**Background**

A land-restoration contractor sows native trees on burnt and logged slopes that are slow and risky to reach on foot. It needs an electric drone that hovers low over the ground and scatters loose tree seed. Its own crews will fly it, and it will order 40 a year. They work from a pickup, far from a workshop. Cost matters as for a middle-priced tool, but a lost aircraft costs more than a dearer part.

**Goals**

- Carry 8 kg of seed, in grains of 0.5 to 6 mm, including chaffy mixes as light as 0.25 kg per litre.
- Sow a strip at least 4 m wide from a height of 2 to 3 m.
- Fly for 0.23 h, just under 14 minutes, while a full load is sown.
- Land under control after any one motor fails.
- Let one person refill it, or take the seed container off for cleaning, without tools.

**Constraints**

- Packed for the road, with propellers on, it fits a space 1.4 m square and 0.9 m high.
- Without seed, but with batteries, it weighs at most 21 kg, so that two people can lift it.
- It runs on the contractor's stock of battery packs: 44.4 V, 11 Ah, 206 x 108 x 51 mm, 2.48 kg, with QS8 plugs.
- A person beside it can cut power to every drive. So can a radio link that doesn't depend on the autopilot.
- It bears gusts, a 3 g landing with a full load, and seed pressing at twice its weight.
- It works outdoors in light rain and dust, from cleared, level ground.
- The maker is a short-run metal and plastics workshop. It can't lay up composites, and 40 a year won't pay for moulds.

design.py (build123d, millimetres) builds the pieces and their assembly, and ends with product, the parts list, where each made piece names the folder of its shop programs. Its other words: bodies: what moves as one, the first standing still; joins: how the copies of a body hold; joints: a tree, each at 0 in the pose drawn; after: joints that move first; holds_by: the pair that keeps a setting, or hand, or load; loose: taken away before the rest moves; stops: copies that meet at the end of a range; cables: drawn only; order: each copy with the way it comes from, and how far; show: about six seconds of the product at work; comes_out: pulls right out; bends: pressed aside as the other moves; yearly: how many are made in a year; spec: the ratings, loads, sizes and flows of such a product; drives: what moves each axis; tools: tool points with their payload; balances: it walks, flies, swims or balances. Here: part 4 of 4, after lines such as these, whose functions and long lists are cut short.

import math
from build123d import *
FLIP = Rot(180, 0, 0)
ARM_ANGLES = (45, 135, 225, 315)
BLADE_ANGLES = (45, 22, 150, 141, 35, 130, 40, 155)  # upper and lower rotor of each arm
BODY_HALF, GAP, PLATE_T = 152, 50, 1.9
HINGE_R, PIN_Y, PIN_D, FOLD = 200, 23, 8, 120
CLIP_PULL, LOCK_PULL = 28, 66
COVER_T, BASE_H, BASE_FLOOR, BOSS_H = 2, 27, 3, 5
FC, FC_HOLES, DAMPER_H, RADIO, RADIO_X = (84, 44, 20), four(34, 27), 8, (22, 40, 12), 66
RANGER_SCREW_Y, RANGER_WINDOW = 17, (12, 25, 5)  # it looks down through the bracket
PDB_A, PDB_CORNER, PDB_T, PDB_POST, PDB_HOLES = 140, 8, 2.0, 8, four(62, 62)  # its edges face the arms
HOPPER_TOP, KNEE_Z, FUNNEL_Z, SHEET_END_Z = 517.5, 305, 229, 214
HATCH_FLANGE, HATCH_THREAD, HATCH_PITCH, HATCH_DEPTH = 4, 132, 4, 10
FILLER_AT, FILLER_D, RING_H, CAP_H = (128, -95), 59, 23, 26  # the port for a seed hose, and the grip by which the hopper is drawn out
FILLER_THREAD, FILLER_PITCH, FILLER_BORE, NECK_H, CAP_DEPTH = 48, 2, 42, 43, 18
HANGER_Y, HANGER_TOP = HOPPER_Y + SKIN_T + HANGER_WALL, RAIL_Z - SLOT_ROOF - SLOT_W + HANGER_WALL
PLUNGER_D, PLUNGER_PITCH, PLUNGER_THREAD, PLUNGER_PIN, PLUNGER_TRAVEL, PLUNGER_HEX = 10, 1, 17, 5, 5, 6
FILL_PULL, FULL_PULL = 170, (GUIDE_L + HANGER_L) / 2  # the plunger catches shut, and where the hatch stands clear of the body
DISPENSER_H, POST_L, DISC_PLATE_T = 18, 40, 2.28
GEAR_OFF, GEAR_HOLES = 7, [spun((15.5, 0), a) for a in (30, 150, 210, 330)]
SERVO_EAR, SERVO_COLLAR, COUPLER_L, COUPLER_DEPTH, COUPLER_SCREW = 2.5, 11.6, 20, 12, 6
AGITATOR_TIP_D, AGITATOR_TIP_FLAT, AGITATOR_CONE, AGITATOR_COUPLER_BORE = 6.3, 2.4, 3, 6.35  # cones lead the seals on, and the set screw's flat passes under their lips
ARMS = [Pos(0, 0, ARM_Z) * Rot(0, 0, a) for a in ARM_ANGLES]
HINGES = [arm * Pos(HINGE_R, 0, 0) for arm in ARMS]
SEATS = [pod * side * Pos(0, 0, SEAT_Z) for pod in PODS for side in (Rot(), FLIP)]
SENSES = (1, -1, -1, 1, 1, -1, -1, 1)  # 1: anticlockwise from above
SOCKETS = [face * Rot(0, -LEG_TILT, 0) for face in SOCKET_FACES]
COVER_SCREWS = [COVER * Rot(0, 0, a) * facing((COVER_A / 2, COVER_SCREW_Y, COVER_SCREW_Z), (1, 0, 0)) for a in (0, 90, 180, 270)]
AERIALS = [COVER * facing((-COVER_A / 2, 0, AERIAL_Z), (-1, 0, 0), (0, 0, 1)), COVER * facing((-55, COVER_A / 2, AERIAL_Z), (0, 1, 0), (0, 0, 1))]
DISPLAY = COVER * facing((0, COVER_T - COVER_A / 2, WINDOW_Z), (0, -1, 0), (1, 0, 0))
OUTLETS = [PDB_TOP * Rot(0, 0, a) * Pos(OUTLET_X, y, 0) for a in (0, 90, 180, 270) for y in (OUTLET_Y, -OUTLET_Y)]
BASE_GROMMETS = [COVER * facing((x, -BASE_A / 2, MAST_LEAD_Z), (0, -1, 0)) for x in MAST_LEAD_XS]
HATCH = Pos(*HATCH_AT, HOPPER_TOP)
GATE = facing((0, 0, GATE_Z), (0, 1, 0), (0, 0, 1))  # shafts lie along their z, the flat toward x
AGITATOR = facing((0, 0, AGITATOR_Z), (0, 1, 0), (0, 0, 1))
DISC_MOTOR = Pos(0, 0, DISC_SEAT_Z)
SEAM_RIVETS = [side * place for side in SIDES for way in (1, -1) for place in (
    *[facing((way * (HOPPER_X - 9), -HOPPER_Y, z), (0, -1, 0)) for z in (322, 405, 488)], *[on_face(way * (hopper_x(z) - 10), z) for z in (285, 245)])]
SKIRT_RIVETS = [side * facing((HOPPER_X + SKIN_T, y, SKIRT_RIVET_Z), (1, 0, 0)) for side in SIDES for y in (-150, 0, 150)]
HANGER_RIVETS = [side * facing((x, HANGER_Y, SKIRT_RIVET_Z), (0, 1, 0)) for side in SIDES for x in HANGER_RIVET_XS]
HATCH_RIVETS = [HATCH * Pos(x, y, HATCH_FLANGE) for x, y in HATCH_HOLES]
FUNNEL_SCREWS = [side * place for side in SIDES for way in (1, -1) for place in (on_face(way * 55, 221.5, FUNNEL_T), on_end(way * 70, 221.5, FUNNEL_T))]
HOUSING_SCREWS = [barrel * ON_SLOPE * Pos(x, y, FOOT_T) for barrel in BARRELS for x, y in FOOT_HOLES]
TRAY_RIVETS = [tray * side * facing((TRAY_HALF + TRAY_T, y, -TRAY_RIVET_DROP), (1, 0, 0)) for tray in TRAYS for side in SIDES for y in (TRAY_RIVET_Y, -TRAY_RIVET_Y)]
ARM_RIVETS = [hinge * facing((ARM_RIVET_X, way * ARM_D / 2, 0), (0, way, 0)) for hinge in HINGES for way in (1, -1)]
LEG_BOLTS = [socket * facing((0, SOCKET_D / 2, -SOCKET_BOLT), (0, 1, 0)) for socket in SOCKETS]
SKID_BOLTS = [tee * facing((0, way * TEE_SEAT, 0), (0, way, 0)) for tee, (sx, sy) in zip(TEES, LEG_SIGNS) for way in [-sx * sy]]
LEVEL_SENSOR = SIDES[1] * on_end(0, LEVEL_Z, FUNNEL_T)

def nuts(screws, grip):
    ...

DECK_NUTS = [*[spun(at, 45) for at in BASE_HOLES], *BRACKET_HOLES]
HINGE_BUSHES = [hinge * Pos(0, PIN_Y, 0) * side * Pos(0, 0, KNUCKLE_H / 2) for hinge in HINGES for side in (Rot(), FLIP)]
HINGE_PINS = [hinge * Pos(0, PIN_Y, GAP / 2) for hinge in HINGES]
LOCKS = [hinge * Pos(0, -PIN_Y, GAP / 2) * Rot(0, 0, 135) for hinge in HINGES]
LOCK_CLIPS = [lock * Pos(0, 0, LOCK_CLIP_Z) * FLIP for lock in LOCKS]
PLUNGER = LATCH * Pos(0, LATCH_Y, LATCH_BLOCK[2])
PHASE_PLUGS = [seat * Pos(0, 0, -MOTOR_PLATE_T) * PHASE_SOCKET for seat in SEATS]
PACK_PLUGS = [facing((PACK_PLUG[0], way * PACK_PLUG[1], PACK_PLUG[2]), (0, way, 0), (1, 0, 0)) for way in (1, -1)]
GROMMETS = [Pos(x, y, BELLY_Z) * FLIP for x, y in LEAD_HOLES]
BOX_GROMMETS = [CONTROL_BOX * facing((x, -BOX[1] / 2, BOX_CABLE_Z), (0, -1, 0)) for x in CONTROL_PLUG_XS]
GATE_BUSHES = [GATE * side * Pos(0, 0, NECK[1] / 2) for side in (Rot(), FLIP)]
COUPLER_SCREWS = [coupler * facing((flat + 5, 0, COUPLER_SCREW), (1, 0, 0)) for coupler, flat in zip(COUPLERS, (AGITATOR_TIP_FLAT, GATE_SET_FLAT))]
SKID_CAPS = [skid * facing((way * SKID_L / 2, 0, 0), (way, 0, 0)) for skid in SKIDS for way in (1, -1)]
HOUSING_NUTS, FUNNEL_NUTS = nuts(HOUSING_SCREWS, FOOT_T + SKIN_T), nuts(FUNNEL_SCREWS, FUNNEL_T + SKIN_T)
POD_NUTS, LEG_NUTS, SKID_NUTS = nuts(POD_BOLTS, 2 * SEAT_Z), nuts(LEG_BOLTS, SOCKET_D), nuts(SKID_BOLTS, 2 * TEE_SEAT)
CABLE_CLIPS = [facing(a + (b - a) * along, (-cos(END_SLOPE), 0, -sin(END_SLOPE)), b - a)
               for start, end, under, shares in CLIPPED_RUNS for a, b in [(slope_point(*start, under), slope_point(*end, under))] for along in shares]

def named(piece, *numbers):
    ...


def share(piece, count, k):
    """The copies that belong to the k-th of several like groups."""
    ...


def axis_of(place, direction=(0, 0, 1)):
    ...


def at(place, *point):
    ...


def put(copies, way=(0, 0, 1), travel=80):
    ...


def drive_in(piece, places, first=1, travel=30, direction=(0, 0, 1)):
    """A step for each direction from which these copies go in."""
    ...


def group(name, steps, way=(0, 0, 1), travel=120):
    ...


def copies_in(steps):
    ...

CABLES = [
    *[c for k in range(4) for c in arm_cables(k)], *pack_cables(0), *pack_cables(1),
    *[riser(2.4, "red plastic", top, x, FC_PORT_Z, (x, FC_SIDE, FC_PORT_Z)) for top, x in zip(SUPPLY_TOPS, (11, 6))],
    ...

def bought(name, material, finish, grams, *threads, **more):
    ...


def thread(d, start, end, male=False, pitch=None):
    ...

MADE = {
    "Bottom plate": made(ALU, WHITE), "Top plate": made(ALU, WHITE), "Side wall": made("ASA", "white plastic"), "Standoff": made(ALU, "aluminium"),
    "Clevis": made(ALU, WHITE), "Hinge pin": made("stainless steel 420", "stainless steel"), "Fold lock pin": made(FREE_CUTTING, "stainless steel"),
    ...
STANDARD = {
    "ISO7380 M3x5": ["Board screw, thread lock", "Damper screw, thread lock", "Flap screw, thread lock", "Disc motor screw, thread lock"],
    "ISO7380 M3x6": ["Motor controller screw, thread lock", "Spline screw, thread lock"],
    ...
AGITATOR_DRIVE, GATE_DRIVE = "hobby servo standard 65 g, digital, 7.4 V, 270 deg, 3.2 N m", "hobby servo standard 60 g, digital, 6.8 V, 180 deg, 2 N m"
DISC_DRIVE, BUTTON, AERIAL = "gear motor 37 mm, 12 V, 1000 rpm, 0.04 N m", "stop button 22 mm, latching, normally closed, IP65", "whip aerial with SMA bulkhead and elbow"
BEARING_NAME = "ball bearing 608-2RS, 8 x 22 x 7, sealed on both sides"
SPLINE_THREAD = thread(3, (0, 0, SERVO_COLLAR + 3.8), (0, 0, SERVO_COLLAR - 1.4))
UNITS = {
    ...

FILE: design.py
    "Terminal washer": bought("spring lock washer M5, DIN 127 B, 5.1 x 9.2 x 1.2", "spring steel", "zinc steel", 0.4),
    "Cable lug": bought("ring terminal M5 for 10 mm2", "copper", "tin", 4),
    **{f"{name} connector": bought(f"JST XH header with plug, {ways} ways, {entry}, 3 A", "pa6", "white plastic", 0.25 * ways)
       for name, ways, entry in (("Supply", 4, "upright"), ("Feed", 5, "upright"), ("Loop", 2, "upright"), ("Inlet", 5, "side entry"), ("Payload", 3, "side entry"), ("Disc", 2, "side entry"))},
    "Level connector": bought("JST PH header with plug, 3 ways, side entry, 2 A", "pa6", "white plastic", 0.4),
    "Agitator connector": bought("Micro-Fit 3.0 header with plug, 3 ways, side entry, 5 A", "pa6", "black plastic", 1.6),
    "Board spacer": bought("aluminium round spacer M3 x 8, threaded, outside 6", "aluminium", "plain aluminium", 0.48, thread(3, (0, 0, 0), (0, 0, PDB_POST))),
    "Post": bought("aluminium round spacer M3 x 40, threaded, outside 6", "aluminium", "plain aluminium", 2.5, thread(3, (0, 0, 0), (0, 0, 9)), thread(3, (0, 0, POST_L), (0, 0, POST_L - 9))),
    "Current sensor": bought("Hall current sensor 200 A, 5 V, window 10 mm", "pbt", "blue plastic", 18),
    "Key socket": bought("XT90E panel socket", "pa6", "yellow plastic", 10), "Loop key": bought("XT90 loop key plug", "pa6", "#a81e1e plastic", 30),
    "Damper": bought("rubber buffer mount 8 x 8 M3, stud and tapped hole", "rubber and steel", "black rubber", 1.5, thread(3, (0, 0, 0), (0, 0, -5), True), thread(3, (0, 0, DAMPER_H), (0, 0, DAMPER_H - 4.5))),
    "Flight controller": bought("flight controller with inertial sensors and barometer, 5 V 2.5 W", "aluminium", "dark grey anodised", 70),
    "Telemetry radio": bought("telemetry radio module 868 MHz, 5 V 1 W", "abs", "black plastic", 16), "Control receiver": bought("control receiver 2.4 GHz, 5 V 0.3 W", "abs", "black plastic", 12),
    "Cut-off receiver": bought("flight termination receiver 433 MHz for two senders, with relay contact and inner aerial, 5 V 0.3 W", "abs", "black plastic", 14),
    "Aerial": bought(AERIAL, "tpe", "black plastic", 10, thread(6.35, (0, 0, 0), (0, 0, -7), True, 0.706)),
    "Aerial nut": bought("SMA nut 1/4-36", "brass", "brass", 0.5, thread(6.35, (0, 0, 0), (0, 0, 2), pitch=0.706)),
    "Stop button": bought(BUTTON, "pa6", "dark grey plastic", 22, thread(22, (0, 0, 0), (0, 0, -14), True, 1)),
    "Button nut": bought("panel nut M22 x 1", "pa6", "black plastic", 1, thread(22, (0, 0, 0), (0, 0, 3), pitch=1)),
    "Status display": bought("OLED display module 1.3 inch, 5 V 0.1 W", "glass", "black plastic", 6),
    "Satellite receiver": bought("GNSS receiver with compass, 5 V 0.4 W", "abs", "dark grey plastic", 36, thread(4, (0, 0, 0), (0, 0, -7), True)),
    "Rangefinder": bought("laser rangefinder 12 m, 5 V 0.6 W", "abs", "white plastic", 12, *[thread(3, (0, y, 0), (0, y, 6)) for y in (RANGER_SCREW_Y, -RANGER_SCREW_Y)]),
    "Level sensor": bought("capacitive level sensor 3.3 V 0.03 W, self-adhesive", "abs", "#b4b4ba plastic", 3),
    "Shaft seal": bought("shaft seal 8 x 16 x 7, NBR", "rubber NBR", "black rubber", 2),
    "Bearing outer ring": bought(BEARING_NAME, "steel", "steel", 9), "Bearing inner ring": bought(BEARING_NAME, "steel", "steel", 3),
    "Agitator servo": bought(AGITATOR_DRIVE, "pa6, glass-filled", "black plastic", 63.8), "Agitator servo output": bought(AGITATOR_DRIVE, "brass", "brass", 1.2, SPLINE_THREAD),
    "Gate servo": bought(GATE_DRIVE, "pa6, glass-filled", "black plastic", 58.8), "Gate servo output": bought(GATE_DRIVE, "brass", "brass", 1.2, SPLINE_THREAD),
    "Agitator coupler": bought("servo shaft coupler, 25-tooth spline to 6.35 mm", "aluminium", "aluminium", 9, thread(4, (8, 0, COUPLER_SCREW), (AGITATOR_COUPLER_BORE / 2, 0, COUPLER_SCREW))),
    "Gate coupler": bought("servo shaft coupler, 25-tooth spline to 6 mm", "aluminium", "aluminium", 9, thread(4, (8, 0, COUPLER_SCREW), (3, 0, COUPLER_SCREW))),
    "Disc motor": bought(DISC_DRIVE, "steel", "blackened steel", 147, *[thread(3, (x, y - GEAR_OFF, 0), (x, y - GEAR_OFF, -3)) for x, y in GEAR_HOLES]),
    "Disc motor shaft": bought(DISC_DRIVE, "steel", "steel", 7),
}
PROP_COPIES = [f"Propeller {'CCW' if sense > 0 else 'CW'}-{SENSES[:k + 1].count(sense)}" for k, sense in enumerate(SENSES)]
ROTOR_NAMES = [f"{level} rotor {k + 1}" for k in range(4) for level in ("upper", "lower")]
ARM_PARTS = {"Knuckle": 1, "Hinge bush": 2, "Arm tube": 1, "Arm rivet": 2, "Arm fairing": 1, "Tube clamp": 2, "Clamp pin": 2, "Pod shell": 1, "Pod spacer": 1, "Motor plate": 2, "Pod bolt": 5, "Pod nut": 5,
             "Motor stator": 2, "Motor windings": 2, "Motor bearing": 4, "Motor screw, thread lock": 8, "Motor controller": 2, "Motor controller screw, thread lock": 4, "Phase plug": 2}
ROTOR_PARTS = {"Motor rotor": 1, "Motor magnet ring": 1, "Propeller cap": 1, "Propeller screw, thread lock": 2}
HOUSINGS = ("Bearing housing-1", "Drive housing-1")
PDB_CONNECTORS = [*named("Supply connector", 1, 2, 3), "Feed connector-1", *named("Loop connector", 1, 2, 3), *share("Motor outlet", 8, 0), *share("Power terminal", 6, 0)]
RADIOS = ["Telemetry radio-1", "Control receiver-1", "Cut-off receiver-1"]
CONTROL_CONNECTORS = ["Inlet connector-1", "Agitator connector-1", "Payload connector-1", "Disc connector-1", "Level connector-1"]
X, Y, Z, MINUS_X, MINUS_Y, MINUS_Z = (1, 0, 0), (0, 1, 0), (0, 0, 1), (-1, 0, 0), (0, -1, 0), (0, 0, -1)


def parts(counts, k):
    return [copy for piece, count in counts.items() for copy in share(piece, count, k)]


def parked(k):
    """Joint values that lay an arm's blades clear of batteries and mast while it folds."""
    return {ROTOR_NAMES[n]: (SENSES[n] * (ARM_ANGLES[k] + PARK - BLADE_ANGLES[n])) % 180 for n in (2 * k, 2 * k + 1)}


def unlocked(k):
    return {f"catch {k + 1}": CLIP_PULL, f"lock {k + 1}": LOCK_PULL}


def all_four(joint, value):
    return {f"{joint} {k}": value for k in (1, 2, 3, 4)}


def motor_steps(n):
    out, back = axis_of(SEATS[n]), axis_of(SEATS[n] * FLIP)
    return group(f"drive {n + 1}", [
        put(share("Motor plate", 1, n)), put(parts({"Motor stator": 1, "Motor windings": 1, "Motor bearing": 2, "Motor rotor": 1, "Motor magnet ring": 1}, n), out),
        put(share("Motor screw, thread lock", 4, n), back, 30), put(share("Motor controller", 1, n), back, 30), put(share("Motor controller screw, thread lock", 2, n), back, 30),
        put(share("Phase plug", 1, n), axis_of(PHASE_PLUGS[n]), 30)], out)


def arm_steps(k):
    out = axis_of(ARMS[k], X)
    return group(f"arm unit {k + 1}", [
        put(share("Knuckle", 1, k)), *drive_in("Hinge bush", HINGE_BUSHES[2 * k:2 * k + 2], 2 * k + 1), put(share("Arm tube", 1, k), out),
        *drive_in("Arm rivet", ARM_RIVETS[2 * k:2 * k + 2], 2 * k + 1), put(share("Arm fairing", 1, k), out, 220), put(share("Tube clamp", 2, k), out), put(share("Clamp pin", 2, k), Z, 20),
        *motor_steps(2 * k + 1), put(share("Pod shell", 1, k)), put(share("Pod spacer", 1, k)), *motor_steps(2 * k), put(share("Pod bolt", 5, k)), put(share("Pod nut", 5, k), MINUS_Z, 20),
        put(share("Clevis", 1, k), axis_of(ARMS[k], MINUS_X)), put(share("Hinge pin", 1, k))])


def servo_steps(name, n):
    return [*group(f"{name.lower()} drive", [put([f"{name} servo-1", f"{name} servo output-1"]), put([f"{name} coupler-1"], MINUS_Y, 20), put(share("Spline screw, thread lock", 1, n), MINUS_Y, 30)], Y, 60),
            put(share("Servo washer", 4, n), Y, 20), put(share("Servo screw", 4, n), Y, 20), *drive_in("Coupler set screw, thread lock", COUPLER_SCREWS[n:n + 1], n + 1, 10)]


# Seams, corner reliefs and the flanges of filler neck and hatch get a bead of sealant, which has no copy of its own
HOPPER_STEPS = [
    put(named("Hopper face")), put(named("Hopper end"), Y, 440), put(named("Hopper box end"), Y, 440), put(named("Hopper face", 2), Y), *drive_in("Hopper rivet", SEAM_RIVETS),
    *group("funnel", [put(named("Funnel")), put(named("Funnel insert", 1, 2, 3, 4), MINUS_Z, 10), put(named("Level sensor"), axis_of(LEVEL_SENSOR), 10)], MINUS_Z),
    *drive_in("Funnel screw", FUNNEL_SCREWS), *drive_in("Funnel nut", FUNNEL_NUTS, travel=10), put(named("Agitator shaft"), MINUS_Y, 400),
    *[step for k, (housing, way) in enumerate((("Bearing housing", MINUS_Y), ("Drive housing", Y))) for step in group(housing.lower(), [
        put(named(housing)), put(share("Shaft seal", 1, k), way, 55), put(parts({"Bearing outer ring": 1, "Bearing inner ring": 1}, k), way, 45)], way)],
    *drive_in("Housing screw", HOUSING_SCREWS), *drive_in("Housing nut", HOUSING_NUTS, travel=10),
    *group("paddle", [put(named("Agitator arm")), put(named("Paddle"), MINUS_X, 20), put(named("Paddle strip"), MINUS_X, 20), put(named("Paddle screw", 1, 2), MINUS_X, 20), put(named("Paddle nut", 1, 2), X, 10)], Z, 380),
    put(named("Agitator screw, thread lock", 1, 2)), *servo_steps("Agitator", 0),
    *group("dispenser", [put(named("Dispenser body")), put(named("Gate shaft"), MINUS_Y, 110), *drive_in("Gate bush", GATE_BUSHES, travel=25), put(named("Gate clip"), MINUS_Z, 15), put(named("Gate flap")),
                         put(named("Flap screw, thread lock", 1, 2)), put(named("Gate lip")), *servo_steps("Gate", 1), put(named("Post", 1, 2, 3, 4), MINUS_Z), put(named("Post screw, nylon patch", 1, 2, 3, 4))], MINUS_Z),
    put(named("Dispenser screw, nylon patch", 1, 2, 3, 4), MINUS_Z),
    *group("spreader", [put(named("Disc motor plate")), put(["Disc motor-1", "Disc motor shaft-1"], MINUS_Z), put(named("Disc motor screw, thread lock", 1, 2, 3, 4)),
                        *group("disc", [put(named("Spreading disc")), put(named("Disc insert"), Y, 45)]), put(named("Disc set screw, nylon patch"), Y, 45)], MINUS_Z),
    put(named("Spreader screw, thread lock", 1, 2, 3, 4), MINUS_Z), *drive_in("Cable clip", CABLE_CLIPS, travel=10), put(named("Lead clip"), MINUS_X, 20), put(named("Lead clip rivet"), MINUS_X, 20),
    put(named("Control box"), MINUS_X), put(named("Box screw", 1, 2), MINUS_X, 40), put(named("Box nut", 1, 2), X, 10), put(named("Cable gland"), Z, 20), put(named("Gland nut"), MINUS_Z, 10),
    put(named("Box grommet", 1, 2, 3, 4), MINUS_Z, 10), *group("payload board", [put(named("Payload board")), put(CONTROL_CONNECTORS, MINUS_X, 10)], MINUS_X),
    put(named("Payload board screw", 1, 2, 3, 4), MINUS_X, 40), put(named("Control box lid"), MINUS_X), put(named("Box lid screw", 1, 2, 3, 4), MINUS_X),
    *group("hopper top", [put(named("Hopper top")), put(named("Filler neck"), MINUS_Z), put(named("Filler ring")), put(named("Filler cap")), put(["Hatch ring-1", "Hatch lid-1"]), *drive_in("Hatch rivet", HATCH_RIVETS)]),
    *drive_in("Hopper rivet", SKIRT_RIVETS, len(SEAM_RIVETS) + 1), put(named("Hanger", 1, 2)), *drive_in("Hanger rivet", HANGER_RIVETS)]
ORDER = [
    put(named("Bottom plate")), put(share("Grommet", len(GROMMETS), 0), MINUS_Z, 10), {"put": named("Cable tie"), "in_place": "tied"}, put(named("Board spacer", 1, 2, 3, 4)), put(named("Board screw, thread lock", 1, 2, 3, 4), MINUS_Z),
    put(named("Plug holder", 1, 2), MINUS_Z), put(named("Holder screw", 1, 2, 3, 4)), *group("distribution board", [put(named("Distribution board")), put(PDB_CONNECTORS)]),
    put(named("Board screw, thread lock", 5, 6, 7, 8)), put(named("Current sensor", 1, 2)), put(named("Main fuse", 1, 2)), put(named("Cable lug", 1, 2, 3, 4)), put(share("Terminal washer", 6, 0)), put(share("Terminal screw", 6, 0)),
    *[step for k in range(4) for step in arm_steps(k)], put(share("Clevis screw, thread lock", 12, 0), MINUS_Z), *drive_in("Hinge clip", HINGE_PINS, travel=15, direction=X),
    *drive_in("Motor plug", OUTLETS, travel=12, direction=X),
    put(named("Standoff", 1, 2, 3, 4)), put(named("Pillar", 1, 2, 3, 4), MINUS_Z),
    *group("carrier", [put(named("Carrier rail", 1, 2)), put(named("Leg socket", 1, 2, 3, 4), MINUS_Z), put(share("Socket screw, thread lock", 8, 0)),
                       put(named("Hopper guide", 1, 2), MINUS_Z), put(named("Guide bolt", 1, 2, 3, 4), MINUS_Z), put(named("Guide nut", 1, 2, 3, 4)), put(named("Stop pin", 1, 2)),
                       put(named("Latch block")), put(named("Latch screw, nylon patch", 1, 2), MINUS_Z), put(["Latch body-1", "Latch plunger-1"]),
                       put(named("Battery tray", 1, 2)), *drive_in("Tray rivet", TRAY_RIVETS), put(named("Battery pad", 1, 2))], MINUS_Z),
    put(named("Rail bolt, thread lock", 1, 2, 3, 4), MINUS_Z, 100), put(named("Side wall", 1, 2, 3, 4)),
    *group("deck", [put(named("Top plate")), put(share("Deck nut", len(DECK_NUTS), 0), MINUS_Z, 10)]), put(share("Clevis screw, thread lock", 12, 1)),
    put(named("Standoff screw, thread lock", 1, 2, 3, 4)), put(named("Fold lock pin", 1, 2, 3, 4)), *drive_in("Fold lock clip", LOCK_CLIPS, travel=CLIP_PULL, direction=MINUS_X),
    put(named("Key housing")), put(named("Key housing screw", 3, 4), MINUS_Z), put(named("Key socket")), put(named("Key housing screw", 1, 2)),
    put(named("Deck gasket")), put(named("Base washer", 1, 2, 3, 4)),
    *group("avionics", [put(named("Avionics base")), put(named("Damper insert", 1, 2, 3, 4)), *drive_in("Box grommet", BASE_GROMMETS, len(BOX_GROMMETS) + 1, 10), put(named("Damper", 1, 2, 3, 4)),
                        put(named("Flight controller")), put(named("Damper screw, thread lock", 1, 2, 3, 4)), put(RADIOS)]),
    put(named("Base screw, nylon patch", 1, 2, 3, 4)),
    *group("mast", [put(named("Mast bracket")), put(named("Mast socket")), put(named("Mast screw, thread lock"), MINUS_Z), put(named("Rangefinder")), put(named("Rangefinder screw, nylon patch", 1, 2), MINUS_Z),
                    put(named("Mast")), put(named("Mast socket", 2)), put(named("Satellite receiver"))]),
    put(named("Bracket screw, thread lock", 1, 2, 3)),
    *group("lid", [put(named("Avionics lid")), *drive_in("Aerial", AERIALS), *drive_in("Aerial nut", nuts(AERIALS, COVER_T), travel=10), put(named("Stop button")), put(named("Button nut"), MINUS_Z),
                   put(named("Status display"), axis_of(DISPLAY * FLIP), 10)]),
    *drive_in("Lid screw", COVER_SCREWS, travel=15),
    *drive_in("Leg", SOCKETS, travel=60, direction=MINUS_Z), *drive_in("Leg bolt", LEG_BOLTS, travel=45), *drive_in("Leg nut", LEG_NUTS, travel=10), *drive_in("Skid tee", SOCKETS, travel=60, direction=MINUS_Z),
    put(named("Skid", 1, 2), X, 600), *drive_in("Skid bolt", SKID_BOLTS), *drive_in("Skid nut", SKID_NUTS, travel=10), *drive_in("Skid cap", SKID_CAPS),
    {"group": "hopper", "steps": HOPPER_STEPS}, {**put(["@hopper"], X, 600), "aside": {"Latch plunger-1": [0, 0, PLUNGER_TRAVEL]}}, put(named("Payload plug"), MINUS_X, 20),
    *drive_in("Battery plug", PACK_PLUGS, travel=25), put(named("Battery", 1, 2)), {"put": named("Battery strap", 1, 2, 3, 4), "in_place": "tied"},
    *[step for n, seat in enumerate(SEATS) for step in (put([PROP_COPIES[n]], axis_of(seat), 20), put(share("Propeller cap", 1, n), axis_of(seat), 20), put(share("Propeller screw, thread lock", 2, n), axis_of(seat), 30))],
    put(named("Loop key"))]
PARK, HALF_FOLD = 35, 90  # between blade and arm, for folding; an arm goes home once the next has been swung so far
SPIN = [{name: 720 * turns for name in [*ROTOR_NAMES, "disc"]} for turns in range(5)]
ALL_PARKED = {name: angle for k in range(4) for name, angle in parked(k).items()}
AT_REST = {name: angle + SPIN[4][name] for name, angle in ALL_PARKED.items()}
ON_HOPPER = {
    "agitator": ["Agitator shaft-1", "Agitator arm-1", "Paddle-1", "Paddle strip-1", "Agitator servo output-1", "Agitator coupler-1", "Spline screw, thread lock-1", "Coupler set screw, thread lock-1",
                 *parts({"Bearing inner ring": 2, "Agitator screw, thread lock": 2, "Paddle screw": 2, "Paddle nut": 2}, 0)],
    "gate": ["Gate shaft-1", "Gate clip-1", "Gate flap-1", "Gate lip-1", "Gate servo output-1", "Gate coupler-1", "Spline screw, thread lock-2", "Coupler set screw, thread lock-2", *named("Flap screw, thread lock", 1, 2)],
    "disc": ["Disc motor shaft-1", "Spreading disc-1", "Disc insert-1", "Disc set screw, nylon patch-1"],
    "filler cap": ["Filler cap-1"], "hatch": ["Hatch lid-1"]}

product = {
    "name": "Tree planting seed drone, coaxial octocopter",
    "yearly": 40,
    "pieces": {**{name: {"folder": name.lower().replace(" ", "_"), **piece} for name, piece in MADE.items()},
               **{name: {"bought": standard} for standard, names in STANDARD.items() for name in names}, **UNITS},
    "bodies": {
        "frame": ["Bottom plate-1"],
        **{f"arm {k + 1}": parts(ARM_PARTS, k) for k in range(4)},
        **{f"lock {piece} {k}": [f"Fold lock {piece}-{k}"] for piece in ("pin", "clip") for k in (1, 2, 3, 4)},
        **{name: [PROP_COPIES[n], *parts(ROTOR_PARTS, n)] for n, name in enumerate(ROTOR_NAMES)},
        "hopper": [*[copy for copy in copies_in(HOPPER_STEPS) if not any(copy in body for body in ON_HOPPER.values())], "Payload plug-1"],
        "latch": ["Latch plunger-1"], **ON_HOPPER},
    "joins": [
        *[[f"{a}-{k}", f"{b}-{k}", how] for k in (1, 2, 3, 4) for a, b, how in (("Arm tube", "Knuckle", "glue"), ("Arm fairing", "Arm tube", "glue"), ("Skid tee", "Leg", "glue"))],
        # bushes and shaft seals are sold oversize for an H7 seat, and drawn size on size
        *[[bush, f"Knuckle-{k + 1}", "press"] for k in range(4) for bush in share("Hinge bush", 2, k)], *[[f"Gate bush-{k}", "Dispenser body-1", "press"] for k in (1, 2)],
        *[[f"Shaft seal-{k + 1}", housing, "press"] for k, housing in enumerate(HOUSINGS)],
        # outer rings sit in epoxy, inner rings on a weak retaining compound, so that the shaft can be drawn out
        *[[f"Bearing outer ring-{k + 1}", housing, "glue"] for k, housing in enumerate(HOUSINGS)], *[[f"Bearing inner ring-{k}", "Agitator shaft-1", "glue"] for k in (1, 2)],
        *[[clamp, f"Arm tube-{k + 1}", "clamp"] for k in range(4) for clamp in share("Tube clamp", 2, k)],
        *[[f"Pod shell-{k}", f"Motor plate-{2 * k}", "glue"] for k in (1, 2, 3, 4)], ["Gate lip-1", "Gate flap-1", "glue"],
        ["Hatch ring-1", "Hopper top-1", "glue"],  # bedded on polyurethane sealant under its rivets
        # spring pins are drawn as they lie in their holes; clinch nuts are squeezed in until the sheet flows into their groove; brass inserts are knurled and melted in
        *[[f"Clamp pin-{k}", f"Tube clamp-{k}", "press"] for k in range(1, 9)], *[[f"Stop pin-{k}", f"Hopper guide-{k}", "press"] for k in (1, 2)],
        *[[copy, "Top plate-1", "press"] for copy in share("Deck nut", len(DECK_NUTS), 0)], *[[copy, "Avionics base-1", "press"] for copy in share("Damper insert", 4, 0)],
        *[[copy, "Funnel-1", "press"] for copy in share("Funnel insert", 4, 0)], ["Disc insert-1", "Spreading disc-1", "press"],
        *[[f"Skid cap-{k + 1}", f"Skid-{k // 2 + 1}", "press"] for k in range(4)],
        *[[f"Battery pad-{k}", f"Battery tray-{k}", "glue"] for k in (1, 2)], ["Mast-1", "Mast socket-1", "glue"], ["Mast-1", "Mast socket-2", "glue"], ["Status display-1", "Avionics lid-1", "glue"],
        *[[f"Battery plug-{k}", f"Plug holder-{k}", "glue"] for k in (1, 2)],
        # these stick by adhesive tape, and peel off for a change
        *[[f"Current sensor-{k}", "Bottom plate-1", "glue"] for k in (1, 2)], *[[copy, "Avionics base-1", "glue"] for copy in RADIOS], ["Level sensor-1", "Funnel-1", "glue"],
        ["Deck gasket-1", "Top plate-1", "glue"], *[[f"Cable clip-{k + 1}", "Hopper box end-1" if clip.position.Z > FUNNEL_Z else "Funnel-1", "glue"] for k, clip in enumerate(CABLE_CLIPS)],
        # the straps close by hook and loop, and are drawn as endless bands
        *[[strap, f"{piece}-{k + 1}", "tie"] for k in (0, 1) for strap in share("Battery strap", 2, k) for piece in ("Battery", "Battery tray")],
        *[[copy, "Distribution board-1", "solder"] for copy in PDB_CONNECTORS],
        *[[copy, "Payload board-1", "solder"] for copy in CONTROL_CONNECTORS],

        # plugs hold by their sprung contacts and pull off by hand; the other plug pairs are each drawn as one solid
        *[[f"{plug}-{k}", f"{socket}-{k}", "press"] for k in range(1, 9) for plug, socket in (("Motor plug", "Motor outlet"), ("Phase plug", "Motor controller"))], ["Loop key-1", "Key socket-1", "press"]],
    "joints": [
        *[{"name": f"lock {k + 1}", "type": "slide", "on": f"arm {k + 1}", "moves": f"lock pin {k + 1}", "at": at(LOCKS[k]), "axis": Z, "range": [0, LOCK_PULL], "loose": True,
           "after": {f"catch {k + 1}": CLIP_PULL}} for k in range(4)],
        *[{"name": f"catch {k + 1}", "type": "slide", "on": f"arm {k + 1}", "moves": f"lock clip {k + 1}", "at": at(clip), "axis": axis_of(clip, MINUS_X), "range": [0, CLIP_PULL], "loose": True} for k, clip in enumerate(LOCK_CLIPS)],
        # the lock pin holds an arm open through the clevis, and folded through the ears of both plates
        *[{"name": f"fold {k + 1}", "type": "hinge", "on": "frame", "moves": f"arm {k + 1}", "at": at(HINGES[k], 0, PIN_Y, 0), "axis": Z, "range": [0, FOLD],
           "after": {**ALL_PARKED, **unlocked(k), **unlocked((k + 1) % 4), f"fold {(k + 1) % 4 + 1}": HALF_FOLD}, "holds_by": [f"Fold lock pin-{k + 1}", f"Clevis-{k + 1}"]} for k in range(4)],
        *[{"name": name, "type": "hinge", "on": f"arm {n // 2 + 1}", "moves": name, "at": at(SEATS[n]), "axis": [0, 0, SENSES[n]]} for n, name in enumerate(ROTOR_NAMES)],
        {"name": "latch", "type": "slide", "on": "frame", "moves": "latch", "at": at(PLUNGER), "axis": Z, "range": [0, PLUNGER_TRAVEL]},
        # the payload lead reaches to the filling place; it is unplugged to take the hopper off
        {"name": "hopper", "type": "slide", "on": "frame", "moves": "hopper", "at": [0, 0, HANGER_TOP], "axis": X, "range": [0, FULL_PULL], "comes_out": True,
         "after": {"latch": PLUNGER_TRAVEL}, "holds_by": ["Latch plunger-1", "Hanger-2"]},
        {"name": "hatch", "type": "screw", "on": "hopper", "moves": "hatch", "at": at(HATCH), "axis": Z, "pitch": HATCH_PITCH, "range": [0, 360 * HATCH_DEPTH / HATCH_PITCH], "comes_out": True,
         "after": {"latch": PLUNGER_TRAVEL, "hopper": FILL_PULL}},
        {"name": "agitator", "type": "hinge", "on": "hopper", "moves": "agitator", "at": at(AGITATOR), "axis": Y, "range": [-60, 60]},
        {"name": "gate", "type": "hinge", "on": "hopper", "moves": "gate", "at": at(GATE), "axis": Y, "range": [0, 90]},
        {"name": "disc", "type": "hinge", "on": "hopper", "moves": "disc", "at": at(DISC_MOTOR), "axis": Z},
        {"name": "filler cap", "type": "screw", "on": "hopper", "moves": "filler cap", "at": [*FILLER_AT, HOPPER_TOP], "axis": Z, "pitch": FILLER_PITCH,
         "range": [0, 360 * CAP_DEPTH / FILLER_PITCH], "comes_out": True}],
    "bends": [[f"Fold lock clip-{k}", f"Fold lock pin-{k}"] for k in (1, 2, 3, 4)],
    "stops": [*[{"joint": f"fold {k}", "at": angle, "between": [f"Knuckle-{k}", f"Clevis-{k}"]} for k in (1, 2, 3, 4) for angle in (0, FOLD)],
              {"joint": "hopper", "at": 0, "between": ["Hanger-1", "Stop pin-1"]}],
    "drives": [
        *[{"joint": name, "by": [f"Motor stator-{n + 1}", f"Motor rotor-{n + 1}"], "rated": 1.6, "peak": 2.4, "speed": 24000} for n, name in enumerate(ROTOR_NAMES)],
        {"joint": "agitator", "by": ["Agitator servo-1", "Agitator servo output-1"], "rated": 1.1, "peak": 3.2, "speed": 400},
        {"joint": "gate", "by": ["Gate servo-1", "Gate servo output-1"], "rated": 0.7, "peak": 2, "speed": 375},
        {"joint": "disc", "by": ["Disc motor-1", "Disc motor shaft-1"], "rated": 0.04, "peak": 0.13, "speed": 6000}],
    "tools": [{"on": "Funnel-1", "at": [0, 0, FUNNEL_Z], "payload_kg": 8}],
    "balances": True,  # it flies
    "cables": CABLES,
    "order": ORDER,
    "show": [{"move": SPIN[1], "seconds": 1, "steady": True},
             {"move": {**SPIN[2], "gate": 90, "agitator": 30}, "seconds": 1, "steady": True},
             {"move": {**SPIN[3], "agitator": -60}, "seconds": 1, "steady": True},
             {"move": {**SPIN[4], "agitator": 60}, "seconds": 1, "steady": True},
             {"move": {**AT_REST, "gate": 0, "agitator": 0}, "seconds": 0.6},
             {"move": {"latch": PLUNGER_TRAVEL}, "seconds": 0.2}, {"move": {"hopper": FILL_PULL}, "seconds": 0.7}, {"move": {"hatch": 360 * HATCH_DEPTH / HATCH_PITCH}, "seconds": 0.4},
             {"move": {"hatch": 0}, "seconds": 0.4}, {"move": {"hopper": 0}, "seconds": 0.7}, {"move": {"latch": 0}, "seconds": 0.2},
             {"move": all_four("catch", CLIP_PULL), "seconds": 0.2}, {"move": all_four("lock", LOCK_PULL), "seconds": 0.3}, {"move": all_four("fold", FOLD), "seconds": 1.4},
             {"move": all_four("lock", PLATE_T), "seconds": 0.3}],
    "spec": {"grams": 16800,
             "volts": 44.4, "watts": 3200, "run_hours": 0.23, "use": "drone, outdoor",
             "loads": [{"on": "Motor plate-1", "newtons": 140, "way": Z, "at": at(SEATS[0])},  # a coaxial pair gives 105 N at the motors' peak; this is that thrust in a gust
                       {"on": "Funnel-1", "newtons": 160, "way": MINUS_Z}]},  # the seed at twice its weight
}
